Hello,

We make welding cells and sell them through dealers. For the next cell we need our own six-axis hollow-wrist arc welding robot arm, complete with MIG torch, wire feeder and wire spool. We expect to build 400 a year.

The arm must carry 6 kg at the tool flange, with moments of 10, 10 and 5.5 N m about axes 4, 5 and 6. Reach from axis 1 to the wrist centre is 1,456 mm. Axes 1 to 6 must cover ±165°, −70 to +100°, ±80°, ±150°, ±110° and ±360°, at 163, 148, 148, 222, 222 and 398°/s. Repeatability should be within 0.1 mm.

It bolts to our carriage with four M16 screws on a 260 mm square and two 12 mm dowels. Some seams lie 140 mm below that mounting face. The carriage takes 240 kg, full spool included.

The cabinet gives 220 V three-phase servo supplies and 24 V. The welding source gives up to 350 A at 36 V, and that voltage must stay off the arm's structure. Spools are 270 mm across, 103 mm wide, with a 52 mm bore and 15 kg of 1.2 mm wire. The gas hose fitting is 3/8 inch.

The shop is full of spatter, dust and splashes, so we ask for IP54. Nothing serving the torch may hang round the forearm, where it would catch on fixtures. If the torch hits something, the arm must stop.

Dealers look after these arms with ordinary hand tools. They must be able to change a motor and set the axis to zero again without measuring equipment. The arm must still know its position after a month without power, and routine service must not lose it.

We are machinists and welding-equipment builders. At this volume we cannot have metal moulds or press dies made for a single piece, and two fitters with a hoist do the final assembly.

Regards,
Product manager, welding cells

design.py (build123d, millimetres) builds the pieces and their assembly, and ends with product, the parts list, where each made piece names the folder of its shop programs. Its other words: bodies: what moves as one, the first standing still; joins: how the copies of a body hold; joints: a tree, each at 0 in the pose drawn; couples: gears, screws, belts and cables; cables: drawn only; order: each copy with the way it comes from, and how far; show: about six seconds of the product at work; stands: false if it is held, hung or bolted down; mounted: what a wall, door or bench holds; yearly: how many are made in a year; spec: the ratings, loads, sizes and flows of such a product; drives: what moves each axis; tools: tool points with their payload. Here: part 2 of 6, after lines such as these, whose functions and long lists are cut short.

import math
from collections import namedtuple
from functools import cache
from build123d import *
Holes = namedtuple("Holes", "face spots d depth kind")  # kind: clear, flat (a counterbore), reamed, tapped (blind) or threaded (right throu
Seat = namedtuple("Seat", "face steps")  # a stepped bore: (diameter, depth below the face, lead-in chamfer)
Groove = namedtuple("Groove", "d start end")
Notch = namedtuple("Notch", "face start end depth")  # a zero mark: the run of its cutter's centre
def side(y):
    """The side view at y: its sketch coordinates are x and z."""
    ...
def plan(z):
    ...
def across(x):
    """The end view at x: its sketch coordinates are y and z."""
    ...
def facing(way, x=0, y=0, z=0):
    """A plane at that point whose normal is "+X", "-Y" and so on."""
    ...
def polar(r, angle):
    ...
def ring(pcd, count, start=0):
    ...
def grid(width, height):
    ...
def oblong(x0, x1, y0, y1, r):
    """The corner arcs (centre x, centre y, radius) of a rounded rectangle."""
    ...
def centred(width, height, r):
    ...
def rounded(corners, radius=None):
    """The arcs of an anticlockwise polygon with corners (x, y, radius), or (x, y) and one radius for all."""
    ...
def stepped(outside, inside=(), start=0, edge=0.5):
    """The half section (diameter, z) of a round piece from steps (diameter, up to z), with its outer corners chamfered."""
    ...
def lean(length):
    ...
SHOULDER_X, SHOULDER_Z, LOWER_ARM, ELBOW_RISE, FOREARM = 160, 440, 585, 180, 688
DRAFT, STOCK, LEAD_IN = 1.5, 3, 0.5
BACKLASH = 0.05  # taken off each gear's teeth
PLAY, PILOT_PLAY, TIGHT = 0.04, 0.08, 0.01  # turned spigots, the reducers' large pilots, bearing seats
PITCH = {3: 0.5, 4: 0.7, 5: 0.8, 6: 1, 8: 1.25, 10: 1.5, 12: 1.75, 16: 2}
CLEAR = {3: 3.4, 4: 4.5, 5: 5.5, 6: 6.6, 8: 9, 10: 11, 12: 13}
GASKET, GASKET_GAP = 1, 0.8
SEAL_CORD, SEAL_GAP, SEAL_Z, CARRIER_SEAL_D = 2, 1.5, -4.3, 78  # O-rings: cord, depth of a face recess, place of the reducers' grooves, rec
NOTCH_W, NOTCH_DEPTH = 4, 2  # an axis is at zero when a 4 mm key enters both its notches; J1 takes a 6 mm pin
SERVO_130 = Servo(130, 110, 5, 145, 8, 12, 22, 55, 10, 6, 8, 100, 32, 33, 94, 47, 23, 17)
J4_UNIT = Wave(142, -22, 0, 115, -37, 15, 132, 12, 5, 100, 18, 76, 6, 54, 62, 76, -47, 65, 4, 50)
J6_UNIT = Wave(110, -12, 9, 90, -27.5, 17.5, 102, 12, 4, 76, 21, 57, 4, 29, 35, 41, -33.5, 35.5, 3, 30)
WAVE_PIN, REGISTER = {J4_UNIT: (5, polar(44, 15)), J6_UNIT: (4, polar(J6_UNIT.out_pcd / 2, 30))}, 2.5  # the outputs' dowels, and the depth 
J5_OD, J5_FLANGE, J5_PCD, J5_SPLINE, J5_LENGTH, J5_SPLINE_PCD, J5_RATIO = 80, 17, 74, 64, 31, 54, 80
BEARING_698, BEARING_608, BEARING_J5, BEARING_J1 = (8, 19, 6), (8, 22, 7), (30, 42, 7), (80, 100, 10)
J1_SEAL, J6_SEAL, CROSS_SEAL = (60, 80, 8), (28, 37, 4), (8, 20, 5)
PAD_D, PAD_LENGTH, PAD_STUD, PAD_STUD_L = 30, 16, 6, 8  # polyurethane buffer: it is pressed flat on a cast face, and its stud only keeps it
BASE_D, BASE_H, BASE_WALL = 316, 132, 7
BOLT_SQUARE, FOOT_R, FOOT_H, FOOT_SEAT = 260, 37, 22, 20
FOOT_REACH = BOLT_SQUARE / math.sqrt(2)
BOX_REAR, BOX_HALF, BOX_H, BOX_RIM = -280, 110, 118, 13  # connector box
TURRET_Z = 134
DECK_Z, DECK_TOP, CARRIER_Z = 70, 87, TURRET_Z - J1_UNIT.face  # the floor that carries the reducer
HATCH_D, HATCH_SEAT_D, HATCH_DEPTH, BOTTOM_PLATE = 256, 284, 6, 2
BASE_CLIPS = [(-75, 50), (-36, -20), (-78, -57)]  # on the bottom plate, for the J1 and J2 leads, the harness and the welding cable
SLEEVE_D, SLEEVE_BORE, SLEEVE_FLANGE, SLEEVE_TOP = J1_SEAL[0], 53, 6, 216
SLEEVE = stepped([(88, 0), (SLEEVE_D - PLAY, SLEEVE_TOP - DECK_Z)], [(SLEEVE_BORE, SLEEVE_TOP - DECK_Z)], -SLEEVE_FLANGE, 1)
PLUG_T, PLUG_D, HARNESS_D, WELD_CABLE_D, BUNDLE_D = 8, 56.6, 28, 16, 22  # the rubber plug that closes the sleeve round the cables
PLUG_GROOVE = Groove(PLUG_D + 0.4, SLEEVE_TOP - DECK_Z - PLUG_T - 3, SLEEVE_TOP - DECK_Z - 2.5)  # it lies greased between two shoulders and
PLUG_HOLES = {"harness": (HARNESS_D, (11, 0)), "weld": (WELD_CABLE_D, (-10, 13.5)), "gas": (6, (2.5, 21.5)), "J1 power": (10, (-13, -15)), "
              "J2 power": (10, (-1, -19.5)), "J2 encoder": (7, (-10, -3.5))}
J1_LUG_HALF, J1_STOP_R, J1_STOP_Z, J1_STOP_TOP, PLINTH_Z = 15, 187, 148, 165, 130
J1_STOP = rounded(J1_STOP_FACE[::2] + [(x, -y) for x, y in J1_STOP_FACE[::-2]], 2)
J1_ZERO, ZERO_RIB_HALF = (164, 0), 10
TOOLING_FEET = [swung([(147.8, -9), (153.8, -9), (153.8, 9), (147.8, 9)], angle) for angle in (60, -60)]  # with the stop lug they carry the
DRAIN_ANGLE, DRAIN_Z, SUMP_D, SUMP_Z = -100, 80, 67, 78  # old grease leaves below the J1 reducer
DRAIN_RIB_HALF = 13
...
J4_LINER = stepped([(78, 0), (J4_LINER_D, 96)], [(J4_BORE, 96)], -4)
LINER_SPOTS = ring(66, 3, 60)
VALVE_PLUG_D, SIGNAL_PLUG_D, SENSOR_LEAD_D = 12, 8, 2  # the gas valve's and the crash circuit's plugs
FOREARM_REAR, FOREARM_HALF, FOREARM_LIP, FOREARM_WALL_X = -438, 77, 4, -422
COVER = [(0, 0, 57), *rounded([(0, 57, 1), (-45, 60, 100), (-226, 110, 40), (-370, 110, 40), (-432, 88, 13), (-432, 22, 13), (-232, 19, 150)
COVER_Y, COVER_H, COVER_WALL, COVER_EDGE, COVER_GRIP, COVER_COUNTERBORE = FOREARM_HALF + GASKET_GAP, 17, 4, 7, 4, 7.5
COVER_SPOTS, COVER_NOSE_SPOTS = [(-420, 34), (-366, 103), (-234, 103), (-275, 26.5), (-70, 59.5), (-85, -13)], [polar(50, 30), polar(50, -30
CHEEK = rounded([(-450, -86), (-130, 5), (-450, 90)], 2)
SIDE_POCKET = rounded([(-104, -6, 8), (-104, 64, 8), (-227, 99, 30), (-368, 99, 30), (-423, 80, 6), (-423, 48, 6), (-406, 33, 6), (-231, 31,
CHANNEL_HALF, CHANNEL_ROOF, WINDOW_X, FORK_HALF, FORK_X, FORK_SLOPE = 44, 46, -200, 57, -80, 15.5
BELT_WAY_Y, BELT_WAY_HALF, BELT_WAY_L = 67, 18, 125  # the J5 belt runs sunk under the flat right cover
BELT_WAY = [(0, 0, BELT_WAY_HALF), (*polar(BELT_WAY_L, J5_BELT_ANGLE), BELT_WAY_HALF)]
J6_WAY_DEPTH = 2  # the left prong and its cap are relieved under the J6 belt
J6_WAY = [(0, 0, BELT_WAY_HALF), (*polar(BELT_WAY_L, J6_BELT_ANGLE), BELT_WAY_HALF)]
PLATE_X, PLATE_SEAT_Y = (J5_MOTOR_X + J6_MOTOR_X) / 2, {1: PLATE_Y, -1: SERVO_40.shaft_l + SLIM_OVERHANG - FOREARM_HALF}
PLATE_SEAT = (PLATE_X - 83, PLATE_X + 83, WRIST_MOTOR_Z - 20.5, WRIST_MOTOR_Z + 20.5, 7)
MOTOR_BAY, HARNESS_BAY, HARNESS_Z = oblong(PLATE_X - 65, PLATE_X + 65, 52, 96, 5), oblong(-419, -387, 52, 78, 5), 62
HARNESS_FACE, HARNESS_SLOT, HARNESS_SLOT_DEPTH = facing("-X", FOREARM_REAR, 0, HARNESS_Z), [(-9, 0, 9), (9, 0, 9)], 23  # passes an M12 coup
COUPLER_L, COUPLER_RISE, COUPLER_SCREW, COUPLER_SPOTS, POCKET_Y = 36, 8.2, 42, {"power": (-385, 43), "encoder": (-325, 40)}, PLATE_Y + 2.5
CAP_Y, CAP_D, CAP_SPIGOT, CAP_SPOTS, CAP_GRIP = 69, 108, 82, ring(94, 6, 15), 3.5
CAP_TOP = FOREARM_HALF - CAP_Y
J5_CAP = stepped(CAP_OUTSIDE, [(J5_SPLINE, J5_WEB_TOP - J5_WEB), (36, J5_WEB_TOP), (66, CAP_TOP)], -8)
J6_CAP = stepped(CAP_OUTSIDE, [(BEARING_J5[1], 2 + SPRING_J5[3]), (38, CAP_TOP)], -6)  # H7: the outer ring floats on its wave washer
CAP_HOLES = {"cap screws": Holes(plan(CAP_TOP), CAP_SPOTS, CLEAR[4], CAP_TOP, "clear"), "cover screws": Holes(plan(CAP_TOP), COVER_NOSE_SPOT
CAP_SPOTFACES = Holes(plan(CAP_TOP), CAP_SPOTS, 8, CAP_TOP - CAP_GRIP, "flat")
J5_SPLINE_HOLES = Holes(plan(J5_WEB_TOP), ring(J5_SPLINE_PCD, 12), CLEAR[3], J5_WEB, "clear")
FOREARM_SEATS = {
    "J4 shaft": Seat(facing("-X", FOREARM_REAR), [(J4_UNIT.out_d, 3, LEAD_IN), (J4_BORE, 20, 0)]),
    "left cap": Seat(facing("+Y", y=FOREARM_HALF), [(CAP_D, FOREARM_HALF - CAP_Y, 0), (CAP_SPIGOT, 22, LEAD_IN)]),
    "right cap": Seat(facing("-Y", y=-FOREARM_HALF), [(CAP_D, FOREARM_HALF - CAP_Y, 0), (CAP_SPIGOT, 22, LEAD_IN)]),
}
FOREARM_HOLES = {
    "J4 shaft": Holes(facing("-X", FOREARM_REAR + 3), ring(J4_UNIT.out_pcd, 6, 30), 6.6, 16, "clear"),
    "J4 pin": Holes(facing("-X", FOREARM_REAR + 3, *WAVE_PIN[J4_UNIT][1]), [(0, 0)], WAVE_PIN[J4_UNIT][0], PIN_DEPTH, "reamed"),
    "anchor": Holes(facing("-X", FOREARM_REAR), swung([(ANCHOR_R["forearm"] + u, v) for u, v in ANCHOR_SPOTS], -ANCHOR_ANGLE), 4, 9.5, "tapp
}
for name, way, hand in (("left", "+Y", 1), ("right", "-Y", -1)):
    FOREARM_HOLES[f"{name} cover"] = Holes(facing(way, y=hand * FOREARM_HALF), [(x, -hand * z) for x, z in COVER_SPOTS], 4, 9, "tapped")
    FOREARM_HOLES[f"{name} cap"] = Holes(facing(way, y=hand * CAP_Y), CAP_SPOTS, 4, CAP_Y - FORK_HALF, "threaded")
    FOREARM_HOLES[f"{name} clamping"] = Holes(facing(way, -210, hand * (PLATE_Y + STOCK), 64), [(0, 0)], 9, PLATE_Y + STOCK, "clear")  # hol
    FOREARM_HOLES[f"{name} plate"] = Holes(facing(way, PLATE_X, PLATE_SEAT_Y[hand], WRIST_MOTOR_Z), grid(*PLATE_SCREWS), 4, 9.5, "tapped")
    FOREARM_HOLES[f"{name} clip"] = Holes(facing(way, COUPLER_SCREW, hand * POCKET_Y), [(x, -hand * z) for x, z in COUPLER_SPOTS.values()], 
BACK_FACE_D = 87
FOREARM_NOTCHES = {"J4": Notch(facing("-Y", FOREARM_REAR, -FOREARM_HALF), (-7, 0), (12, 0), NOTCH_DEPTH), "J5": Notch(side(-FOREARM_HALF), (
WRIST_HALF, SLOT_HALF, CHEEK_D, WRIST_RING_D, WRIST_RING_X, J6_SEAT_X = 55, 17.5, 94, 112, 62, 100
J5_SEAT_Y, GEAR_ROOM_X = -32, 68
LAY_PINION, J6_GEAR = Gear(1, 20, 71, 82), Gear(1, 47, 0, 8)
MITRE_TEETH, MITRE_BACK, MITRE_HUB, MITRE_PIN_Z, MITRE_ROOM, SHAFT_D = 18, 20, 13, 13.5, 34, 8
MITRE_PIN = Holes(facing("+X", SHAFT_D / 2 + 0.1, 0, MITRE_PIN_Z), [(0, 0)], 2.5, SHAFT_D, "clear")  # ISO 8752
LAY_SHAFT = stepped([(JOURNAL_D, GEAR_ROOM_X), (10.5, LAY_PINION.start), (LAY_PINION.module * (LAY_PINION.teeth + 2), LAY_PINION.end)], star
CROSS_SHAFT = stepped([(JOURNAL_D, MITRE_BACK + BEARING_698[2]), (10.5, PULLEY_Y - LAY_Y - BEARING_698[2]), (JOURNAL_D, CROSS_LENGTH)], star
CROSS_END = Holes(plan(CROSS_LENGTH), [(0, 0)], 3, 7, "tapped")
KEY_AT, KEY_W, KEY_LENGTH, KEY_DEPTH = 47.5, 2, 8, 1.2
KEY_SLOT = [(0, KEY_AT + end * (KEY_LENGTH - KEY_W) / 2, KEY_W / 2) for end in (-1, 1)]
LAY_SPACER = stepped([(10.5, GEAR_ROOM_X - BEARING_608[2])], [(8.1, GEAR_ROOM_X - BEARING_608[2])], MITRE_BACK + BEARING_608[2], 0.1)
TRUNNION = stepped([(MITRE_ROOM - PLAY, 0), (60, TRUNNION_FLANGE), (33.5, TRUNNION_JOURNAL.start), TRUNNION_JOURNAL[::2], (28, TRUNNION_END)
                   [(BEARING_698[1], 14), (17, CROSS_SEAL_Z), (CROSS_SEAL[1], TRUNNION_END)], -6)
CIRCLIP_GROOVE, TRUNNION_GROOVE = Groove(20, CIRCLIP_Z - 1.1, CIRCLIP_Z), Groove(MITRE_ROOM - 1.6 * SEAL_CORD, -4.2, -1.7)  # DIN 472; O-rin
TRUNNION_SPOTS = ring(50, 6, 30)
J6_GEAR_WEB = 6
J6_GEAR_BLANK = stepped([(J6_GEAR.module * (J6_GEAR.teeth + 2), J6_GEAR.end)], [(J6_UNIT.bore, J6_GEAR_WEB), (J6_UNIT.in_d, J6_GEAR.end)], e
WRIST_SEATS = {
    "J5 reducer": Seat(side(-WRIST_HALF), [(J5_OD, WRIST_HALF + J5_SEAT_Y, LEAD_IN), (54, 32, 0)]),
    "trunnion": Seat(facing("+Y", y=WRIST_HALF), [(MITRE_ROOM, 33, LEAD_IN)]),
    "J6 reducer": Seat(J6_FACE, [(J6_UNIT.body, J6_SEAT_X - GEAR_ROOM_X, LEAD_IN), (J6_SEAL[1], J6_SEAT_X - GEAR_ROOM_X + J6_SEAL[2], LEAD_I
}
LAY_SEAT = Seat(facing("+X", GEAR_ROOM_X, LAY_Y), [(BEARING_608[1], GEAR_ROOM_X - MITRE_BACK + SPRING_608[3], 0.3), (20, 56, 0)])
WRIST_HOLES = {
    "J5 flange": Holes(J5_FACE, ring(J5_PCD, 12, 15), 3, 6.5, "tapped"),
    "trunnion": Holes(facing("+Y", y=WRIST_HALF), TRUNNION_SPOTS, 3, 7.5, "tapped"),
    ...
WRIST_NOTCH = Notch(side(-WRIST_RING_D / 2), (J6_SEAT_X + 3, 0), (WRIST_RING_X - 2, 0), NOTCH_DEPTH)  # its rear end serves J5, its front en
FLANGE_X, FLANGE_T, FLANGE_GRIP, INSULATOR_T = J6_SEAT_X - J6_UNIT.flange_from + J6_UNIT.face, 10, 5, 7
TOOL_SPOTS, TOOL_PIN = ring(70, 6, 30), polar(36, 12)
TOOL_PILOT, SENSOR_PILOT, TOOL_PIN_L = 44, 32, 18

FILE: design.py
LINER_HEAD_D, LINER_HEAD, LINER_LAND, LINER_BORE, LINER_L, LINER_TAPER, END_BUSH_GRIP = 46, 5, 40, 25, 81, 2, 7
TOOL_FLANGE = stepped([(84, FLANGE_T)], [(J6_UNIT.out_d, 0), (LINER_HEAD_D, LINER_HEAD), (26, 7), (TOOL_PILOT, FLANGE_T)], -REGISTER)
INSULATOR = stepped([(TOOL_PILOT - PLAY, 0), (80, INSULATOR_T), (SENSOR_PILOT - PLAY, INSULATOR_T + 3)], [(26, INSULATOR_T + 3)], -2.5)
LINER_FIT = LINER_HEAD_D + 0.05  # ground s6: the head is pressed into the tool flange, and an O-ring round its land seals it on the reducer's face
J6_LINER = [(J6_SEAL[0] - 1, -LINER_L), (J6_SEAL[0], LINER_TAPER - LINER_L),
            *stepped([(J6_SEAL[0], 0), (LINER_LAND, SEAL_GAP), (LINER_FIT, LINER_HEAD)], [(LINER_BORE, LINER_HEAD)], -LINER_L, 0.3)[2:]]
SENSOR_X, SENSOR_D, SENSOR_FACETS, SENSOR_END, BOOT_END, STEM_END, STEM_BORE, NUT_THREAD = FLANGE_X + FLANGE_T + INSULATOR_T, 86, 16, 194, 214, 228, 22, 30
SENSOR_LEAD_ANGLE, LEAD_WAY_DEPTH = 10.5 * 360 / SENSOR_FACETS, 4  # the sensor's lead leaves by a groove in the insulating ring and plugs into a facet underneath
SENSOR_SOCKET = Plane((*polar(SENSOR_D / 2 + SIGNAL_PLUG_D / 2, SENSOR_LEAD_ANGLE), SENSOR_X + 24), (0, 0, -1), polar(1, SENSOR_LEAD_ANGLE))
NUT_PITCH, NUT_RELIEF, NUT_END, NUT_FLATS, NUT_FLAT_L = 1.5, Groove(NUT_THREAD + 0.2, STEM_END, 232), 236, 36, 8
TORCH_NUT = stepped([(38, NUT_END)], [(NUT_THREAD, STEM_END), NUT_RELIEF[::2], (24.5, NUT_END)], BOOT_END + 1)
NECK_D, NECK_WALL, NECK_START, NECK_RUN, NECK_BEND, NECK_ANGLE, NECK_TAIL = 16, 2.5, 243, 51, 80, 22, 25
NECK_THREAD, NECK_SLEEVE_D, NECK_WRAP_T, SENSOR_GRIP, SCREW_BUSH_D, SCREW_BUSH_HEAD = 12, 19, 1, 20, 5.5, 2
TORCH_X, SHANK_D, TORCH_BORE, GAS_CORD = 170, 18, 8, 1.5
CABLE_SOCKET, CABLE_END_L, CABLE_SEAL_Z = [(12, 12, 0.3), (11, 14, 0), (10, 22, LEAD_IN)], 24, 18  # for the torch cable's ends: M12 x 1, its core, the bore for the O-ring
NECK_CLAMP, NECK_CLAMP_HALF, SLIT, SLIT_Z, PINCH_Z, NECK_FLAT, NECK_FLAT_W = (240, 266), 13, 1.5, 248.5, 258, 7, 6  # the pinch screw runs in a flat on the neck, which clocks it
NECK_GROOVE = Groove(NECK_D + 1.6 * GAS_CORD, 244.5, 246.5)
NECK_TAPER, NECK_TAPER_ANGLE = 1.4, 20  # leads the neck into its O-ring, ISO 3601-2
NECK_TIP_D = NECK_D - 2 * NECK_TAPER * math.tan(math.radians(NECK_TAPER_ANGLE))
TORCH_BODY = stepped([(SHANK_D - 0.06, NECK_CLAMP[0]), (36, NECK_CLAMP[1])], [(TORCH_BORE, NECK_START), (NECK_D + 0.05, NECK_CLAMP[1])], TORCH_X)
PINCH_HOLES = [Holes(facing("+Y", NECK_FLAT + 2.02, NECK_CLAMP_HALF, PINCH_Z), [(0, 0)], CLEAR[4], NECK_CLAMP_HALF - 1.5, "clear"),
               Holes(facing("-Y", NECK_FLAT + 2.02, -NECK_CLAMP_HALF, PINCH_Z), [(0, 0)], 4, NECK_CLAMP_HALF, "threaded")]
TORCH_SLEEVE = stepped([(STEM_BORE - PLAY, STEM_END), (28, NUT_RELIEF.end), (24, NECK_CLAMP[0])], [(SHANK_D, NECK_CLAMP[0])], 176)
TORCH_KEY = Holes(facing("+X", SHANK_D / 2, 0, 208), [(0, 0)], 3, 2, "reamed")  # clocks the torch in the sensor's stem
SLEEVE_KEY = TORCH_KEY._replace(face=TORCH_KEY.face.offset((STEM_BORE - SHANK_D) / 2), depth=3)
NECK_END = Pos(NECK_RUN, 0, -NECK_BEND) * Rot(0, NECK_ANGLE, 0) * Pos(NECK_TAIL, 0, NECK_BEND) * Rot(0, 90, 0)
DIFFUSER_THREAD, DIFFUSER_COLLAR, DIFFUSER_FLATS, DIFFUSER_BORE, TIP_THREAD = (12, -10), 6, 14, (6.5, 28), (6, 38)  # its collar seats on the neck's end, metal to metal
NOZZLE_THREAD, NOZZLE_SEAT, NOZZLE_BUSH = 14, 2, (18, 18)  # the insulator: M14 x 1 inside, M18 x 1 outside
NOZZLE_MOUTH, NOZZLE_TAPPED, BUSH_PILOT = (19, 9), 20, (18.9, 7)  # the nozzle screws over the insulator's pilot and seats on its collar
DIFFUSER_RELIEFS = [Groove(DIFFUSER_THREAD[0] - 1.6, -2, 0), Groove(NOZZLE_THREAD - 1.6, DIFFUSER_COLLAR, DIFFUSER_COLLAR + 2)]
DIFFUSER = stepped([(DIFFUSER_THREAD[0], 0), (NECK_D, DIFFUSER_COLLAR), (NOZZLE_THREAD, NOZZLE_BUSH[1]), (11, TIP_THREAD[1])], [DIFFUSER_BORE, TIP_THREAD], DIFFUSER_THREAD[1], 0.1)
NOZZLE = [(NOZZLE_MOUTH[0] + 0.4, NOZZLE_SEAT), (20.6, NOZZLE_SEAT), (21, NOZZLE_SEAT + 0.2), (21, 52), (17, 68), (14.5, 68), (14.5, 44), (17, 38), (17, NOZZLE_MOUTH[1] + 1),
          NOZZLE_MOUTH, (NOZZLE_MOUTH[0], NOZZLE_SEAT + 0.5)]
GAS_HOLES, TIP_END = [Holes(facing(way, z=23).offset(5.5), [(0, 0)], 2.5, 11, "clear") for way in ("+X", "+Y")], 66


# ================================================================ features
def outline(arcs, inset=0):
    """The face inside arcs (centre x, centre y, radius) that are joined by their tangents, anticlockwise; a negative radius is hollow."""
    arcs = [(Vector(x, y), r - inset) for x, y, r in arcs]
    if len(arcs) == 1:
        return Face(Wire.make_circle(arcs[0][1], Plane(arcs[0][0])))
    runs, edges = [], []
    for (a, ra), (b, rb) in zip(arcs, arcs[1:] + arcs[:1]):
        normal = (b - a).normalized().rotate(Axis.Z, -math.degrees(math.acos((ra - rb) / (b - a).length)))
        runs.append((a + normal * ra, b + normal * rb))
    for (p, q), (following, _) in zip(runs, runs[1:] + runs[:1]):
        edges += [Edge.make_line(p, q), Edge.make_tangent_arc(q, q - p, following)]
    return Face(Wire(edges))


def blend(view, sections, mode=Mode.ADD):
    """A ruled loft through sections (level, arcs) or (level, arcs, inset)."""
    loft([view(level) * outline(*shape) for level, *shape in sections], ruled=True, mode=mode)


def drafted(view, arcs, parting, *ends, edge=0, inset=0, mode=Mode.ADD):
    """An extrusion from the parting to one end or two, with the foundry's draft and a rounded edge at each end."""
    body = Solid.make_loft([view(level) * outline(arcs, inset + lean(level - parting)).outer_wire() for level in sorted((parting, *ends))], ruled=True)
    for end in ends * bool(edge):
        body = body.fillet(edge, [rim for rim in body.edges() if abs(view(end).to_local_coords(rim.center()).Z) < 0.001])
    add(body, mode=mode)


def prism(view, arcs, start, end, inset=0, mode=Mode.ADD):
    way = view(end).origin - view(start).origin
    extrude(view(start) * outline(arcs, inset), way.length, way.normalized(), mode=mode)


def turned(section, plane=Plane.XY, angle=360, mode=Mode.ADD):
    """A revolve of corners (diameter, height) or (diameter, height, radius) about the plane's normal."""
    corners = [(plane.from_local_coords((d / 2, 0, h)), radius) for d, h, *radius in section]
    half = Face(Wire.make_polygon([corner for corner, _ in corners]))
    for corner, radius in corners:
        half = half.fillet_2d(*radius, half.vertices().sort_by_distance(corner)[:1]) if radius else half
    revolve(half, Axis(plane.origin, plane.z_dir), angle, mode=mode)


def rod(d, start, end, plane=Plane.XY, mode=Mode.ADD):
    turned([(0, start), (d, start), (d, end), (0, end)], plane, mode=mode)


def block(x0, x1, y0, y1, z0, z1, mode=Mode.ADD):
    add(Solid.make_box(x1 - x0, y1 - y0, z1 - z0, Plane((x0, y0, z0))), mode=mode)


def hexagon(flats, start, end, mode=Mode.ADD):
    extrude(Face(Wire.make_polygon([(x, y, start) for x, y in ring(flats / math.cos(math.pi / 6), 6)])), end - start, (0, 0, 1), mode=mode)


def bore(*seats):
    for face, steps in seats:
        section, top = [(0, 1), (steps[0][0] + 2 * steps[0][2], 1)], 0
        for d, depth, lead_in in steps:
            section += [(d + 2 * lead_in, -top)] * bool(lead_in) + [(d, -top - lead_in), (d, -depth)]
            top = depth
        turned([*section, (0, -top)], face, mode=Mode.SUBTRACT)


def pilot(holes):
    """The drill that starts these holes, and how deep its full diameter goes."""
    if holes.kind in ("clear", "flat"):
        return holes.d, holes.depth + (holes.kind == "clear")
    if holes.kind == "reamed":
        return holes.d - 0.2, holes.depth + 1
    return round(holes.d - PITCH[holes.d] + 0.01, 1), holes.depth + (3 * PITCH[holes.d] if holes.kind == "tapped" else 2.5 * PITCH[holes.d])


def drill(*patterns):
    for holes in patterns:
        core, deep = pilot(holes)
        full = holes.depth + 2 * PITCH[holes.d] if holes.kind == "threaded" else holes.depth
        section = [(0, 0.01), (holes.d, 0.01), *[(holes.d, -full), (core, -full)] * (core != holes.d), (core, -deep), (0, -deep - 0.18 * core * (holes.kind != "flat"))]
        tool = Solid.revolve(Face(Wire.make_polygon([(d / 2, 0, z) for d, z in section])), 360, Axis.Z)
        add([holes.face * Pos(spot) * tool for spot in holes.spots], mode=Mode.SUBTRACT)


def notch(*marks):
    for face, start, end, depth in marks:
        prism(face.offset, [(*start, NOTCH_W / 2), (*end, NOTCH_W / 2)], 1, -depth, mode=Mode.SUBTRACT)


def groove(cut, mouth):
    """A square groove that opens to the diameter mouth."""
    turned([(cut.d, cut.start), (cut.d, cut.end), (mouth, cut.end), (mouth, cut.start)], mode=Mode.SUBTRACT)


def pierce(spots, d, start, end, plane=Plane.XY):
    add([plane * Pos(x, y, start) * Solid.make_cylinder(d / 2, end - start) for x, y in spots], mode=Mode.SUBTRACT)


def keyway(shaft, key, start, end):
    block(0, key_top(shaft, key) + 0.3, -key / 2, key / 2, start, end, Mode.SUBTRACT)


def key_top(shaft, key):
    return shaft / 2 + 0.4 * key


def cut_teeth(gear):
    """Involute teeth of 20 degrees, with a tooth on +x."""
    r, pressure = gear.module * gear.teeth / 2, math.radians(20)
    base, root, beyond = r * math.cos(pressure), r - 1.25 * gear.module, r + 1.2 * gear.module

    def flank(radius, hand):
        roll = math.acos(min(base / radius, 1))
        half_gap = (math.pi * gear.module / 2 + BACKLASH) / (2 * r) + math.tan(roll) - roll - math.tan(pressure) + pressure
        return Vector(*polar(radius, 180 / gear.teeth + hand * math.degrees(half_gap)), gear.start)

    foot = max(base, root)
    edges = [Edge.make_spline([flank(foot + (beyond - foot) * (k / 5) ** 1.5, hand) for k in range(6)]) for hand in (1, -1)]
    edges += [Edge.make_line(flank(radius, 1), flank(radius, -1)) for radius in (root, beyond)]
    edges += [Edge.make_line(flank(root, hand), flank(foot, hand)) for hand in (1, -1) if foot > root]
    gap = Solid.extrude(Face(Wire.combine(edges)[0]), (0, 0, gear.end - gear.start))
    add([Rot(0, 0, 360 * k / gear.teeth) * gap for k in range(gear.teeth)], mode=Mode.SUBTRACT)


def angle_section(plane, leg, arm, t, r):
    """The section of a bent sheet: a leg down -y and an arm along +x from its outer corner, t thick, inside radius r."""
    with BuildSketch(plane) as section:
        Polygon((0, 0), (0, -leg), (t, -leg), (t, -t), (arm, -t), (arm, 0), align=None)
        fillet(section.vertices().sort_by_distance((0, 0))[0], r + t)
        fillet(section.vertices().sort_by_distance((t, -t))[0], r)
    return section.sketch


# ================================================================ castings: the skin as moulded, its cores, then the machining
def base_bore(z):
    return BASE_D - 2 * BASE_WALL - 2 * lean(z)


@cache
def base_skin():
    top, boss = BASE_H + STOCK, CARRIER_Z + 5 + STOCK
    with BuildPart() as foot:
        drafted(plan, [(FOOT_REACH, 0, FOOT_R), (120, 0, 50)], -STOCK, FOOT_H, edge=3)
    with BuildPart() as ribs:
        for hand in (1, -1):
            blend(plan, [(FOOT_H - 4, [(196, 21 * hand, 5), (135, 36 * hand, 7)]), (52, [(148, 33 * hand, 4), (135, 36 * hand, 5)])])
    with BuildPart() as skin:
        drafted(plan, [(0, 0, BASE_D / 2)], -STOCK, top)
        drafted(plan, oblong(BOX_REAR - 10, -60, -BOX_HALF - 2, BOX_HALF + 2, 8), -STOCK, BOX_H, edge=3)
        fillet(skin.edges(Select.NEW), 8)
        drafted(plan, oblong(BOX_REAR - STOCK - lean(BOX_H), 200, -200, 200, 8), -STOCK, top + 1, mode=Mode.INTERSECT)
        drafted(plan, oblong(-207, -150, -34, 34, 6), BOX_H - 1, PLINTH_Z, edge=3)
        drafted(plan, J1_STOP, BOX_H, J1_STOP_TOP)
        drafted(LID_FACE.offset, centred(*LID_SIZE, 6), -3, STOCK, inset=-1)
        drafted(plan, oblong(150, J1_ZERO[0] + 8, -ZERO_RIB_HALF, ZERO_RIB_HALF, 4), -STOCK, top, inset=-lean(top + STOCK))
        with PolarLocations(0, 4, 45):
            add(foot.part)
        fillet(skin.edges(Select.NEW), 8)
        with PolarLocations(0, 4, 45):
            add(ribs.part)
        turned([(0, top), (base_bore(top), top), (base_bore(top) - 3, DECK_TOP, 6), (182, DECK_TOP, 4), (176, boss), (0, boss)], mode=Mode.SUBTRACT)
        drafted(plan, DRAIN_RIB, DRAIN_Z, DRAIN_Z + DRAIN_RIB_HALF)
        for corners in TOOLING_FEET:
            drafted(plan, rounded(corners, 2), top, J1_STOP_TOP)
    return skin.part


@cache
def base_cores():
    with BuildPart() as core:  # the cable room under the deck
        turned([(0, -30), (HATCH_D - 3, -30), (HATCH_D, -STOCK), (HATCH_D - 1, 15), (base_bore(15) - 8, 15), (base_bore(19), 19), (base_bore(74), 74, 6),
                (162, 74, 4), (152, DECK_Z - STOCK), (54, DECK_Z - STOCK), (50, 120), (0, 120)])
        prism(across, oblong(-BOX_HALF + 9, BOX_HALF - 9, BASE_WALL, BOX_H - BASE_WALL, 6), BOX_REAR + 18, -150)
        prism(across, oblong(-BOX_HALF + 10, BOX_HALF - 10, 16, BOX_H - 9, 6), -160, -105)
        turned([(200, 74), (BASE_D - 4, 74), (BASE_D - 4, 130), (200, 130)], mode=Mode.SUBTRACT)
        drafted(plan, oblong(-198, -162, -25, 25, 6), BOX_H - 12, PLINTH_Z - 9)
        drafted(plan, DRAIN_RIB, DRAIN_Z, DRAIN_Z - DRAIN_RIB_HALF, mode=Mode.SUBTRACT)
        prism(across, oblong(-BOX_HALF + 14, BOX_HALF - 14, BOX_RIM, BOX_H - BOX_RIM, 5), BOX_REAR - 10, BOX_REAR + 20)
        with BuildPart():  # tail print
            drafted(plan, oblong(BOX_REAR - 45, BOX_REAR, -BOX_HALF + 8, BOX_HALF - 8, 6), -STOCK, BOX_H - 8)
            add(base_skin(), mode=Mode.SUBTRACT)
    return [core.part]


def make_base():
    with BuildPart() as base:
        add(base_skin())
        add(base_cores(), mode=Mode.SUBTRACT)
        block(BOX_REAR, 250, -250, 250, 0, J1_STOP_TOP + 1, Mode.INTERSECT)
        block(-BASE_D / 2 - 1, 250, -250, 250, BASE_H, J1_STOP_TOP + 1, Mode.SUBTRACT)
        prism(LID_FACE.offset, centred(*LID_SIZE, 6), 0, STOCK + 1, -2, Mode.SUBTRACT)
        prism(LID_FACE.offset, centred(*LID_WINDOW, LID_WINDOW_R), 1, -LID_WINDOW_DEPTH, mode=Mode.SUBTRACT)
        rod(170, DECK_Z - 5, DECK_Z, mode=Mode.SUBTRACT)
        rod(190, CARRIER_Z + 5, CARRIER_Z + 10, mode=Mode.SUBTRACT)
        bore(*BASE_SEATS.values())
        drill(*BASE_HOLES.values())
    return base.part


@cache
def turret_skin():
    shoulder = facing("-Y", SHOULDER_X, 0, SHOULDER_Z)
    with BuildPart() as skin:
        turned([(0, SKIRT[0][1]), *SKIRT])
        drafted(side, oblong(-260, 260, TURRET_Z - 1.5 - lean(168), 300, 10), 0, -170, 170, mode=Mode.INTERSECT)
        drafted(side, UPRIGHT, 0, RING_RIGHT + 2, RING_LEFT, edge=4)
        turned([(0, 50), (208, 50), (206, STOCK - RING_RIGHT), (0, STOCK - RING_RIGHT)], shoulder)
        for lug in J2_LUGS:
            drafted(side, lug, 0, J2_STOP_END, edge=2)
        blend(side, CROSS_WEB)
        blend(side, GUSSET)
        blend(side, BUTTRESS)
        drafted(side, oblong(J1_MOTOR_X - 70, J1_MOTOR_X + 66, 169, J1_MOTOR_Z + 5, 4), 0, J1_MOTOR_Y - 66, J1_MOTOR_Y + 66)
        drafted(side, oblong(*CROSS_BAR), 0, -LUG_Y - STOCK, LUG_Y + STOCK)
        drafted(side, oblong(150, 200, 136, 160, 4), 0, -J1_LUG_HALF, J1_LUG_HALF, edge=2)  # meets the J1 stop
        fillet(skin.edges(Select.NEW), 5)
    return skin.part


@cache
def turret_cores():
    with BuildPart() as under:  # gear room and lightening pockets
        for start, angle in ((-68, 136), (-175, 67), (108, 27)):
            turned([(232, 110), (316, 110), (312, 152), (286, 156), (278, 186), (270, 191), (244, 191), (236, 186)], Plane.XY.rotated((0, 0, start)), angle)
        turned([(230, 108), (262, 108), (258, 188, 4), (234, 188, 4)], Plane.XY.rotated((0, 0, -170)), 300)
        drafted(plan, [(J1_MOTOR_X, J1_MOTOR_Y, 26), (*polar(70, J1_MOTOR_ANGLE), 26)], 157, 192)
        turned([(0, 110), (177, 110), (175, 154), (166, 154), (164, 176), (74, 176), (72, 198), (58, 198), (58, 238), (0, 240)])
        with BuildPart():
            turned([(0, 92), (324, 98), (324, TURRET_Z), (0, TURRET_Z)])
            add(turret_skin(), mode=Mode.SUBTRACT)
    with BuildPart() as neck:
        prism(side, UPRIGHT_HOLLOW, -51, 6)
        for lug in J2_LUGS:
            prism(side, lug, -60, -40, mode=Mode.SUBTRACT)
        prism(across, UPRIGHT_WINDOW, 34, 240)
        with BuildPart():
            drafted(side, rounded([(150, 226), (250, 226), (250, 322), (200, 322)], 5), 0, -54, 6)
            add(turret_skin(), mode=Mode.SUBTRACT)
        block(20, 60, -70, 20, 200, 330, Mode.SUBTRACT)
    with BuildPart() as ring_core:
        turned([(0, 21), (152, 21), (154, 45), (184, 45), (186, 65), (182, 95), (0, 95)], facing("-Y", SHOULDER_X, 0, SHOULDER_Z))
    return [under.part, neck.part, ring_core.part]


def make_turret():
    with BuildPart() as turret:
        add(turret_skin())
        add(turret_cores(), mode=Mode.SUBTRACT)
        split(bisect_by=plan(TURRET_Z))
        block(-180, -20, -40, 115, J1_MOTOR_Z, 230, Mode.SUBTRACT)
        rod(2 * RING_R - 4, 0, 10, TURRET_NOTCH.face, Mode.SUBTRACT)
        for hand in (1, -1):
            block(-70, 70, *sorted((hand * LUG_Y, hand * 165)), LUG_Z - 20, 220, Mode.SUBTRACT)
        bore(*TURRET_SEATS.values())
        drill(*TURRET_HOLES.values())
        notch(TURRET_NOTCH)
    return turret.part


def arm_section(z, rear, front, outer, inset=0):
    shoulder, inner, slim = outer + ARM_CHAMFER, ARM_INNER - 2, lean(outer - ARM_PARTING)
    corners = [(rear + ARM_CHAMFER, outer, 12), (front - ARM_CHAMFER, outer, 12), (front - slim, shoulder, 12), (front, inner, 11), (rear, inner, 11), (rear + slim, shoulder, 12)]
    return plan(z) * outline(rounded(corners), inset)


@cache
def lower_arm_skin():
    raw = -ARM_INNER - STOCK
    with BuildPart() as hubs:
        for (d, outer, recess, _), z in ((SHOULDER_HUB, 0), (ELBOW_HUB, LOWER_ARM)):
            hub = facing("-Y", z=z).rotated((0, 90 if z == 0 else -90, 0))
            turned([(0, raw), (d - 1, raw), (d, -ARM_PARTING), (d - 3, outer - 20, 24), (recess + 17, outer, 4), (0, outer)], hub)
    with BuildPart() as skin:
        loft([arm_section(*row) for row in ARM_ROWS])
        add(hubs.solids())
        fillet(skin.edges(Select.NEW), 12)
        drafted(side, J2_STOP_BOSS, ARM_PARTING, ARM_INNER - 3, J2_STOP_END - 1)
        drafted(BLOCK_FACE.offset, oblong(-BLOCK_HALF - 12, BLOCK_HALF + 12, 66, BLOCK_R[1] + 10, 6), 0, BLOCK_SUNK + STOCK)
        for x, z in ARM_CLIPS:
            drafted(side, [(x, z, 9)], -146, ARM_CLIP_Y - STOCK)
            fillet(skin.edges(Select.NEW), 3)
    return skin.part


@cache
def lower_arm_cores():
    with BuildPart() as core:  # the harness climbs from one hub recess to the other
        loft([arm_section(*row, ARM_WALL) for row in ARM_ROWS])
        prism(BLOCK_FACE.offset, [(0, 70, 11), (*BLOCK_SPOTS[1], 11)], 0, -26, mode=Mode.SUBTRACT)
        for (d, outer, recess, floor), z in ((SHOULDER_HUB, 0), (ELBOW_HUB, LOWER_ARM)):
            hub = facing("-Y", z=z).rotated((0, 90 if z == 0 else -90, 0))
            rod(d + 2, 60, floor + STOCK + 3, hub, Mode.SUBTRACT)
            turned([(0, floor + STOCK), (recess - 6, floor + STOCK), (recess - 2, floor + STOCK + 2), (recess, outer), (recess - 4, outer + 35), (0, outer + 35)], hub)
    with BuildPart() as seats:
        for name in ("J2 carrier", "J3 carrier"):
            face, ((wide, step, _), (narrow, deep, _), _) = ARM_SEATS[name]
            turned([(0, 25), (wide - 10, 25), (wide - 6, STOCK), (wide - 7, STOCK - step), (narrow - 6, STOCK - step), (narrow - 7, STOCK - deep), (HUB_EYE + 10, STOCK - deep),
                    (HUB_EYE + 4, -deep - STOCK), (0, -deep - STOCK)], face)
    return [core.part, *seats.solids()]


def make_lower_arm():
    with BuildPart() as arm:
        add(lower_arm_skin())
        add(lower_arm_cores(), mode=Mode.SUBTRACT)
        split(bisect_by=side(ARM_INNER))
        bore(*(seat for name, seat in ARM_SEATS.items() if "land" not in name))
        for face, ((d, depth, _),) in (ARM_SEATS["J2 screw land"], ARM_SEATS["J3 screw land"]):
            turned([(HUB_EYE, 1), (d, 1), (d, -depth), (HUB_EYE, -depth)], face, mode=Mode.SUBTRACT)
        prism(BLOCK_FACE.offset, oblong(*BLOCK_SOCKET), 0, BLOCK_SUNK, mode=Mode.SUBTRACT)
        drill(*ARM_HOLES.values())
        notch(ARM_NOTCH)
    return arm.part


@cache
def elbow_skin():
    rear, axis = BARREL_REAR - 10, ELBOW_RISE
    with BuildPart() as lugs:
        for lug in J3_LUGS:
            drafted(side, lug, 0, J3_STOP_END)
        turned([(0, STOCK - J3_SEAT_Y), (172, STOCK - J3_SEAT_Y), (174, 80), (0, 80)], side(0), mode=Mode.SUBTRACT)
    with BuildPart() as skin:
        rod(BARREL_D, rear, BARREL_FRONT + 8, facing("+X", z=axis))
        blend(side, [(y, oblong(rear, CASE_FRONT + 2 + lean(165 - y), axis - half, axis + half, 4)) for y, half in CASE_ROWS])
        drafted(side, oblong(BARREL_REAR - 2 - lean(166), BARREL_FRONT + 4, 0, 300, 8), 0, -90, 166, mode=Mode.INTERSECT)
        drafted(side, NECK, 0, NECK_RIGHT, NECK_LEFT, edge=3)
        turned([(0, 30), (161, 30), (160, STOCK - J3_SEAT_Y), (0, STOCK - J3_SEAT_Y)], side(0))
        blend(side, [(-34, oblong(55, 166, 72, axis, 8)), (-72, oblong(58, 160, axis - 32, axis - 4, 8))])  # the neck flows into the barrel
        fillet(skin.edges(Select.NEW), 5)
        drafted(side, oblong(70, BARREL_FRONT - 3, axis - BAND_HALF - 2, axis + BAND_HALF + 2, 12), 0, BAND_Y, edge=8)
        fillet(skin.edges(Select.NEW), 3)
        for x in RIB_X:
            drafted(side, oblong(x - 9, x + 9, axis + 60, axis + RIB_TOP, 6), 0, -RIB_HALF, RIB_HALF, edge=3)
            fillet(skin.edges(Select.NEW), 5)
        half = CONDUIT_SQUARE / 2 + 2
        drafted(side, oblong(CONDUIT_X - half, CONDUIT_X + half, CONDUIT_Z - half, CONDUIT_Z + half, 8), -30, CONDUIT_Y - STOCK)
        drafted(side, JUNCTION, 30, JUNCTION_Y + STOCK, inset=-JUNCTION_RIM)
        add(lugs.solids())
        drafted(side, oblong(-ZERO_PAD_HALF, ZERO_PAD_HALF, -J3_ZERO_R - 1, -70, 3), 0, J3_SEAT_Y - STOCK)
        drafted(side, oblong(BARREL_FRONT - 17, BARREL_FRONT + 3.5, axis - ZERO_PAD_HALF, axis + ZERO_PAD_HALF, 4), 0, J4_ZERO_Y)
        drafted(side, oblong(207, BARREL_FRONT + 3, axis - 96, axis - 76, 4), 0, -15, 15, edge=2)  # lug under the barrel's mouth
        drafted(side, oblong(146, 176, 48, 80, 5), 0, -48, 8, edge=2)  # lug on the neck
        drafted(side, oblong(BARREL_REAR - 5, 66, axis - 35, axis - 21, 4), 0, -80)  # ledge on the barrel's right side, at its rear end
        turned([(0, 23), (128, 23), (131, 50), (0, 50)], side(0), mode=Mode.SUBTRACT)
        turned([(0, STOCK), (115, STOCK), (119, 50), (0, 50)], J3_MOTOR_FACE, mode=Mode.SUBTRACT)
    return skin.part

@cache
def elbow_cores():
    seat, web = J4_SEAT_X - STOCK, J4_SEAT_X + J4_WEB
    with BuildPart() as core:
        turned([(0, 0), (BELT_BORE, 0), (BELT_BORE, seat), (109, seat), (109, web), (BARREL_BORE, web), (BARREL_BORE, 300), (0, 300)], facing("+X", z=ELBOW_RISE))
        prism(across, CASE_ROOM, 0, CASE_FLOOR)
        drafted(side, oblong(12, 290, 0, 300, 8), 0, -90, 166, mode=Mode.INTERSECT)
        drafted(side, JUNCTION, JUNCTION_Y, -29, 75)
        rod(WAY_D, 76, 116, facing("+Z", WAY_X))
    return [core.part]


def make_elbow_housing():
    with BuildPart() as elbow:
        add(elbow_skin())
        add(elbow_cores(), mode=Mode.SUBTRACT)
        split(bisect_by=across(BARREL_FRONT), keep=Keep.BOTTOM)
        block(30, BARREL_REAR, -90, 175, ELBOW_RISE - 82, 280, Mode.SUBTRACT)
        block(CASE_FRONT, 110, BAND_Y + 2, 175, 120, 240, Mode.SUBTRACT)
        rod(164, 0, 5, J3_FACE, Mode.SUBTRACT)
        block(-ZERO_PAD_HALF, ZERO_PAD_HALF, J3_SEAT_Y - 5, J3_SEAT_Y, -J3_ZERO_R - 2, -70, Mode.SUBTRACT)
        rod(78, 0, 5, CONDUIT_FACE, Mode.SUBTRACT)
        prism(side, JUNCTION, JUNCTION_Y, JUNCTION_Y + 5, -JUNCTION_RIM - 1, Mode.SUBTRACT)
        bore(*ELBOW_SEATS.values())
        drill(*ELBOW_HOLES.values())
        notch(*ELBOW_NOTCHES.values())
    return elbow.part


@cache
def forearm_skin():
    raw = FOREARM_HALF + STOCK
    with BuildPart() as skin:
        turned([(0, FOREARM_REAR - 8), (153, FOREARM_REAR - 8), (130, -100), (0, -100)], facing("+X"))
        drafted(side, CHEEK, 0, -78, 78, inset=-2, mode=Mode.INTERSECT)
        drafted(side, oblong(FOREARM_REAR - 4, 0, -120, 120, 8), 0, -78, 78, mode=Mode.INTERSECT)
        drafted(side, COVER, 0, -raw, raw, inset=-FOREARM_LIP)
        fillet(skin.edges(Select.NEW), 5)
        drafted(side, oblong(FOREARM_REAR - 3.5, FOREARM_REAR + 16, -ZERO_PAD_HALF, ZERO_PAD_HALF, 4), 0, -raw)
        for hand in (1, -1):
            drafted(side, SIDE_POCKET, hand * raw, hand * POCKET_Y, mode=Mode.SUBTRACT)
    return skin.part


@cache
def forearm_cores():
    slope = Plane((WINDOW_X, 0, 107)).rotated((0, FORK_SLOPE, 0))
    gap = [(WINDOW_X, CHANNEL_HALF), (FORK_X - 15, CHANNEL_HALF), (FORK_X, FORK_HALF), (120, FORK_HALF)]
    with BuildPart() as fork:
        prism(plan, rounded([(x, -y) for x, y in gap] + gap[::-1], 6), -130, 150)
        prism(across, oblong(-CHANNEL_HALF, CHANNEL_HALF, -160, CHANNEL_ROOF, 30), FOREARM_WALL_X + 2, WINDOW_X + 10)
        blend(slope.offset, [(-26, oblong(9, 110, -43, 43, 6)), (2, oblong(-14, 140, -56, 56, 6)), (60, oblong(-14, 140, -56, 56, 6))])  # chamfer round the window
        drafted(side, rounded([(-430, -110), (90, -110), (90, 100), (-190, 135), (-225, 100), (-430, 60)], 8), 0, -60, 60, mode=Mode.INTERSECT)
    with BuildPart() as bays:
        for bay in (MOTOR_BAY, HARNESS_BAY):
            blend(side, [(-100, bay, 1.5), (-POCKET_Y, bay), (POCKET_Y, bay), (100, bay, 1.5)])
    return [fork.part, *bays.solids()]


def make_forearm():
    with BuildPart() as forearm:
        add(forearm_skin())
        add(forearm_cores(), mode=Mode.SUBTRACT)
        block(FOREARM_REAR, 100, -FOREARM_HALF, FOREARM_HALF, -100, 130, Mode.INTERSECT)
        rod(BACK_FACE_D, FOREARM_WALL_X, FOREARM_WALL_X + 4, facing("+X"), Mode.SUBTRACT)
        for hand, y in PLATE_SEAT_Y.items():
            prism(side, oblong(*PLATE_SEAT), y, hand * 80, mode=Mode.SUBTRACT)
        prism(side, BELT_WAY, -BELT_WAY_Y, -80, mode=Mode.SUBTRACT)
        prism(facing("+Y", y=FOREARM_HALF).offset, J6_WAY, -J6_WAY_DEPTH, 1, mode=Mode.SUBTRACT)
        prism(HARNESS_FACE.offset, HARNESS_SLOT, 1, -HARNESS_SLOT_DEPTH, mode=Mode.SUBTRACT)
        bore(*FOREARM_SEATS.values())
        drill(*FOREARM_HOLES.values())
        notch(*FOREARM_NOTCHES.values())
    return forearm.part


@cache
def cover_skin():
    """The left cover, lying on its rim."""
    with BuildPart() as skin:
        drafted(plan, COVER, -2, COVER_H, edge=COVER_EDGE)
        mirror(about=Plane.XZ, mode=Mode.REPLACE)
    return skin.part


@cache
def cover_core():
    with BuildPart() as core:
        drafted(plan, COVER, -2, -20, COVER_H - COVER_WALL, edge=COVER_EDGE - 3, inset=COVER_WALL)
        for x, y in COVER_SPOTS + COVER_NOSE_SPOTS:
            turned([(0, COVER_H), (18, COVER_H), (17, -2), (18, -25), (0, -25)], facing("+Z", x, y), mode=Mode.SUBTRACT)
        mirror(about=Plane.XZ, mode=Mode.REPLACE)
    return core.part


LEFT_COVER_SPOTS = [(x, -z) for x, z in COVER_SPOTS + COVER_NOSE_SPOTS]


def make_left_cover():
    with BuildPart() as cover:
        add(cover_skin())
        add(cover_core(), mode=Mode.SUBTRACT)
        split(bisect_by=Plane.XY)
        pierce(LEFT_COVER_SPOTS, CLEAR[4], 0, COVER_H)
        pierce(LEFT_COVER_SPOTS, COVER_COUNTERBORE, COVER_GRIP, COVER_H)
    return cover.part


@cache
def wrist_skin():
    with BuildPart() as skin:
        rod(CHEEK_D, -62, 62, side(0))
        drafted(plan, oblong(0, WRIST_RING_X + 8, -49, 49, 6), 0, -26, 26, edge=4)
        fillet(skin.edges(Select.NEW), 5)
        turned([(0, WRIST_RING_X - 1), (WRIST_RING_D, WRIST_RING_X + 1, 5), (WRIST_RING_D, 120), (0, 120)], facing("+X"))
        drafted(plan, oblong(-70, J6_SEAT_X + 4, -WRIST_HALF - 3.5, WRIST_HALF + 3.5, 2), 0, -60, 60, mode=Mode.INTERSECT)
        slot = oblong(-70, WRIST_RING_X - 1, -SLOT_HALF, SLOT_HALF, 3)
        blend(plan, [(-60, slot, -2.2), (0, slot), (60, slot, -2.2)], Mode.SUBTRACT)
    return skin.part


@cache
def wrist_cores():
    with BuildPart() as core:
        turned([(0, GEAR_ROOM_X + STOCK), (J6_UNIT.body - 8, GEAR_ROOM_X + STOCK), (J6_UNIT.body - 6, J6_SEAT_X), (J6_UNIT.body - 6, 170), (0, 173)], facing("+X"))
        turned([(0, STOCK - J5_SEAT_Y), (J5_OD - 8, STOCK - J5_SEAT_Y), (J5_OD - 6, WRIST_HALF), (J5_OD - 6, 100), (0, 103)], side(0))
    return list(core.solids())


def make_wrist_housing():
    with BuildPart() as wrist:
        add(wrist_skin())
        add(wrist_cores(), mode=Mode.SUBTRACT)
        split(bisect_by=across(J6_SEAT_X), keep=Keep.BOTTOM)
        for way in ("+Y", "-Y"):
            rod(CHEEK_D + 4, WRIST_HALF, 65, facing(way), Mode.SUBTRACT)
        bore(*WRIST_SEATS.values(), LAY_SEAT)
        drill(*WRIST_HOLES.values())
        notch(WRIST_NOTCH)
    return wrist.part


# ================================================================ turned pieces
def make_cable_sleeve():
    with BuildPart() as sleeve:
        turned(SLEEVE)
        groove(PLUG_GROOVE, 50)
        pierce(BASE_HOLES["sleeve"].spots, CLEAR[5], -SLEEVE_FLANGE, 0)
    return sleeve.part


def make_j1_pinion():
    with BuildPart() as pinion:
        turned(PINION)
        keyway(SERVO_130.shaft, SERVO_130.key, 0, J1_PINION.end)
        cut_teeth(J1_PINION)
    return pinion.part


J4_SHAFT_HOLES = {
    "foot": Holes(facing("-Z"), ring(J4_UNIT.out_pcd, 6), CLEAR[6], J4_FOOT, "clear"),
    "access": Holes(plan(J4_SHAFT_L), ring(J4_UNIT.out_pcd, 6), 10.5, J4_NOSE, "clear"),
    "forearm": Holes(plan(J4_SHAFT_L), ring(J4_UNIT.out_pcd, 6, 30), 6, J4_NOSE, "threaded"),
    **{f"{end} pin": Holes(facing(way, *WAVE_PIN[J4_UNIT][1], z), [(0, 0)], WAVE_PIN[J4_UNIT][0], t + 1, "reamed") for end, way, z, t in (("foot", "-Z", 0, J4_FOOT), ("nose", "+Z", J4_SHAFT_L, J4_NOSE))},
}


def make_j4_shaft():
    with BuildPart() as shaft:
        turned(J4_SHAFT)
        drill(*J4_SHAFT_HOLES.values())
    return shaft.part


def make_j4_liner():  # keeps the torch cable off the spinning input shaft
    with BuildPart() as liner:
        turned(J4_LINER)
        pierce(LINER_SPOTS, CLEAR[4], -4, 0)
    return liner.part


def bearing_cap(section):
    turned(section)
    drill(CAP_SPOTFACES, *CAP_HOLES.values())


def make_j5_cap():
    with BuildPart() as cap:
        bearing_cap(J5_CAP)
        drill(J5_SPLINE_HOLES)
        prism(plan, BELT_WAY, BELT_WAY_Y - CAP_Y, CAP_TOP, mode=Mode.SUBTRACT)
    return cap.part


def make_j6_cap():
    with BuildPart() as cap:
        bearing_cap(J6_CAP)
        prism(plan, J6_WAY, CAP_TOP - J6_WAY_DEPTH, CAP_TOP, mode=Mode.SUBTRACT)
    return cap.part


def make_trunnion():
    with BuildPart() as trunnion:
        turned(TRUNNION)
        groove(CIRCLIP_GROOVE, BEARING_698[1] - 1)
        groove(TRUNNION_GROOVE, MITRE_ROOM)
        pierce(TRUNNION_SPOTS, CLEAR[3], 0, 4)
    return trunnion.part


def make_cross_shaft():
    with BuildPart() as shaft:
        turned(CROSS_SHAFT)
        prism(across, KEY_SLOT, SHAFT_D / 2 - KEY_DEPTH, 5, mode=Mode.SUBTRACT)  # DIN 6885 A 2 x 2
        drill(CROSS_END, MITRE_PIN)
    return shaft.part


def make_lay_shaft():
    with BuildPart() as shaft:
        turned(LAY_SHAFT)
        drill(MITRE_PIN)
        cut_teeth(LAY_PINION)
    return shaft.part


def make_lay_spacer():
    with BuildPart() as spacer:
        turned(LAY_SPACER)
    return spacer.part


def make_j6_gear():
    with BuildPart() as gear:
        turned(J6_GEAR_BLANK)
        pierce(ring(J6_UNIT.in_pcd, 6), CLEAR[3], 0, J6_GEAR_WEB)
        cut_teeth(J6_GEAR)
    return gear.part


FLANGE_HOLES = {"tool": Holes(plan(FLANGE_T), TOOL_SPOTS, 4, FLANGE_T, "threaded"), "pin": Holes(plan(FLANGE_T), [TOOL_PIN], 4, 6, "reamed"),
                "reducer screws": Holes(plan(FLANGE_T), ring(J6_UNIT.out_pcd, 6), CLEAR[4], FLANGE_T, "clear"),
                "reducer pin": Holes(plan(FLANGE_T), [WAVE_PIN[J6_UNIT][1]], WAVE_PIN[J6_UNIT][0], FLANGE_T + 1, "reamed")}
FLANGE_NOTCH = Notch(plan(FLANGE_T), (-46, 0), (-42, 0), FLANGE_T - 4)
FLANGE_SPOTFACES = Holes(plan(FLANGE_T), ring(J6_UNIT.out_pcd, 6), 8, FLANGE_T - FLANGE_GRIP, "flat")
INSULATOR_HOLES = [Holes(plan(INSULATOR_T), TOOL_SPOTS, SCREW_BUSH_D + 0.1, INSULATOR_T, "clear"), Holes(plan(INSULATOR_T), [TOOL_PIN], 4, INSULATOR_T + 1, "reamed")]
LEAD_WAY = Notch(facing("-Z", z=-REGISTER), polar(10, -SENSOR_LEAD_ANGLE), polar(43, -SENSOR_LEAD_ANGLE), REGISTER + LEAD_WAY_DEPTH)


def make_tool_flange():
    with BuildPart() as flange:
        turned(TOOL_FLANGE)
        drill(FLANGE_SPOTFACES, *FLANGE_HOLES.values())
        notch(FLANGE_NOTCH)
    return flange.part


def make_insulating_ring():
    with BuildPart() as insulator:
        turned(INSULATOR)
        drill(*INSULATOR_HOLES)
        notch(LEAD_WAY)
    return insulator.part


def make_j6_liner():
    with BuildPart() as liner:
        turned(J6_LINER)
    return liner.part


def make_torch_body():
    half = NECK_CLAMP_HALF
    with BuildPart() as body:
        turned(TORCH_BODY)
        bore(Seat(facing("-Z", z=TORCH_X), [*CABLE_SOCKET, (TORCH_BORE, CABLE_SOCKET[2][1] + 2, 1)]))
        groove(NECK_GROOVE, NECK_D)
        block(-half, half, -half, half, TORCH_X, NECK_CLAMP[1], Mode.INTERSECT)
        drill(TORCH_KEY, *PINCH_HOLES)
        block(0, half, -half, half, SLIT_Z, SLIT_Z + SLIT, Mode.SUBTRACT)
        block(0, half, -SLIT / 2, SLIT / 2, SLIT_Z, NECK_CLAMP[1], Mode.SUBTRACT)
    return body.part


def make_torch_sleeve():  # keeps the welding voltage off the sensor and its nut
    with BuildPart() as sleeve:
        turned(TORCH_SLEEVE)
        drill(SLEEVE_KEY)
    return sleeve.part


def make_torch_nut():  # M30 x 1.5
    with BuildPart() as nut:
        turned(TORCH_NUT)
        for hand in (1, -1):
            block(-20, 20, *sorted((hand * NUT_FLATS / 2, hand * 20)), NUT_END - NUT_FLAT_L, NUT_END, Mode.SUBTRACT)
    return nut.part


def swan_neck(start, outside, inside):
    with BuildPart() as tube:
        with BuildLine(Plane.XZ):
            run = Line((start, 0), (NECK_RUN, 0))
            bend = JernArc(run @ 1, run % 1, NECK_BEND, -NECK_ANGLE)
            Line(bend @ 1, bend @ 1 + (bend % 1) * NECK_TAIL)
        with BuildSketch(across(start)):
            Circle(outside / 2)
            Circle(inside / 2, mode=Mode.SUBTRACT)
        sweep()
    return tube.part


def make_torch_neck():
    with BuildPart() as neck:
        add(swan_neck(0, NECK_D, NECK_D - 2 * NECK_WALL))
        tip = neck.faces().sort_by(Axis.X)[0]
        chamfer(tip.outer_wire().edges(), (NECK_D - NECK_TIP_D) / 2, NECK_TAPER, reference=tip)
        rod(DIFFUSER_THREAD[0], -NECK_THREAD, 1, Plane(NECK_END), Mode.SUBTRACT)  # M12 x 1
        block(*(PINCH_Z - NECK_START + way * NECK_FLAT_W / 2 for way in (-1, 1)), NECK_FLAT, NECK_D, -NECK_D, NECK_D, Mode.SUBTRACT)
    return neck.part


def make_gas_diffuser():
    with BuildPart() as diffuser:
        turned(DIFFUSER)
        for relief in DIFFUSER_RELIEFS:
            groove(relief, NECK_D)
        for hand in (1, -1):
            block(-NECK_D, NECK_D, *sorted((hand * DIFFUSER_FLATS / 2, hand * NECK_D)), -1, DIFFUSER_COLLAR + 1, Mode.SUBTRACT)
        drill(*GAS_HOLES)
    return diffuser.part


def make_gas_nozzle():
    with BuildPart() as nozzle:
        turned(NOZZLE)
        rod(NOZZLE_BUSH[0], NOZZLE_SEAT, NOZZLE_TAPPED, mode=Mode.SUBTRACT)  # M18 x 1
    return nozzle.part


# ================================================================ the stop block, sheet pieces and the board
BLOCK_HOLES = {"counterbores": Holes(plan(BLOCK_H), BLOCK_SPOTS, 14, BLOCK_H - BLOCK_GRIP, "flat"), "screws": Holes(plan(BLOCK_H), BLOCK_SPOTS, CLEAR[8], BLOCK_H, "clear")}
BLOCK_STUDS = [Holes(facing(way, 0, J3_STOP_R, J3_STOP_Y - ARM_INNER + BLOCK_SUNK).offset(BLOCK_HALF), [(0, 0)], PAD_STUD, PAD_STUD_L + 1.5, "tapped") for way in ("+X", "-X")]
BLOCK_NOTCH = Notch(plan(BLOCK_H), (0, BLOCK_R[0] - 3), (0, BLOCK_R[1] + 3), NOTCH_DEPTH)


def make_stop_block():
    with BuildPart() as stop:
        block(-BLOCK_HALF, BLOCK_HALF, *BLOCK_R, 0, BLOCK_H)
        drill(*BLOCK_HOLES.values(), *BLOCK_STUDS)
        notch(BLOCK_NOTCH)
    return stop.part


def make_sleeve_plug():  # slit with a knife from each hole to its rim as the cables go in
    with BuildPart() as plug:
        rod(PLUG_D, 0, PLUG_T)
        for d, spot in PLUG_HOLES.values():
            pierce([spot], d - 0.3, 0, PLUG_T)
    return plug.part


def make_bottom_gasket():
    with BuildPart() as gasket:
        turned(stepped([(HATCH_SEAT_D - 1, GASKET)], [(HATCH_D, GASKET)], edge=0))
        pierce(BASE_HOLES["hatch"].spots, CLEAR[5], 0, GASKET)
    return gasket.part


LID_HOLES = {"board": Holes(plan(LID_T), grid(*BOARD_SCREWS), 3, LID_T, "threaded"), "rim": Holes(plan(LID_T), LID_SPOTS, CLEAR[4], LID_T, "clear")}


def make_battery_lid():
    with BuildPart() as lid:
        prism(plan, centred(*LID_SIZE, 6), 0, LID_T)
        drill(*LID_HOLES.values())
    return lid.part


def make_lid_gasket():
    with BuildPart() as gasket:
        prism(plan, centred(*LID_SIZE, 6), 0, GASKET)
        prism(plan, centred(*LID_WINDOW, LID_WINDOW_R), 0, GASKET, mode=Mode.SUBTRACT)
        pierce(LID_SPOTS, CLEAR[4], 0, GASKET)
    return gasket.part


def make_bottom_plate():
    with BuildPart() as plate:
        with BuildSketch():
            Circle(HATCH_SEAT_D / 2 - 0.5)
            with Locations(BASE_HOLES["hatch"].spots + BASE_CLIPS):
                Circle(CLEAR[5] / 2, mode=Mode.SUBTRACT)
        extrude(amount=BOTTOM_PLATE)
    return plate.part


def shifted(spots, *places):
    return [(x + u, y + v) for x, y in places for u, v in spots]
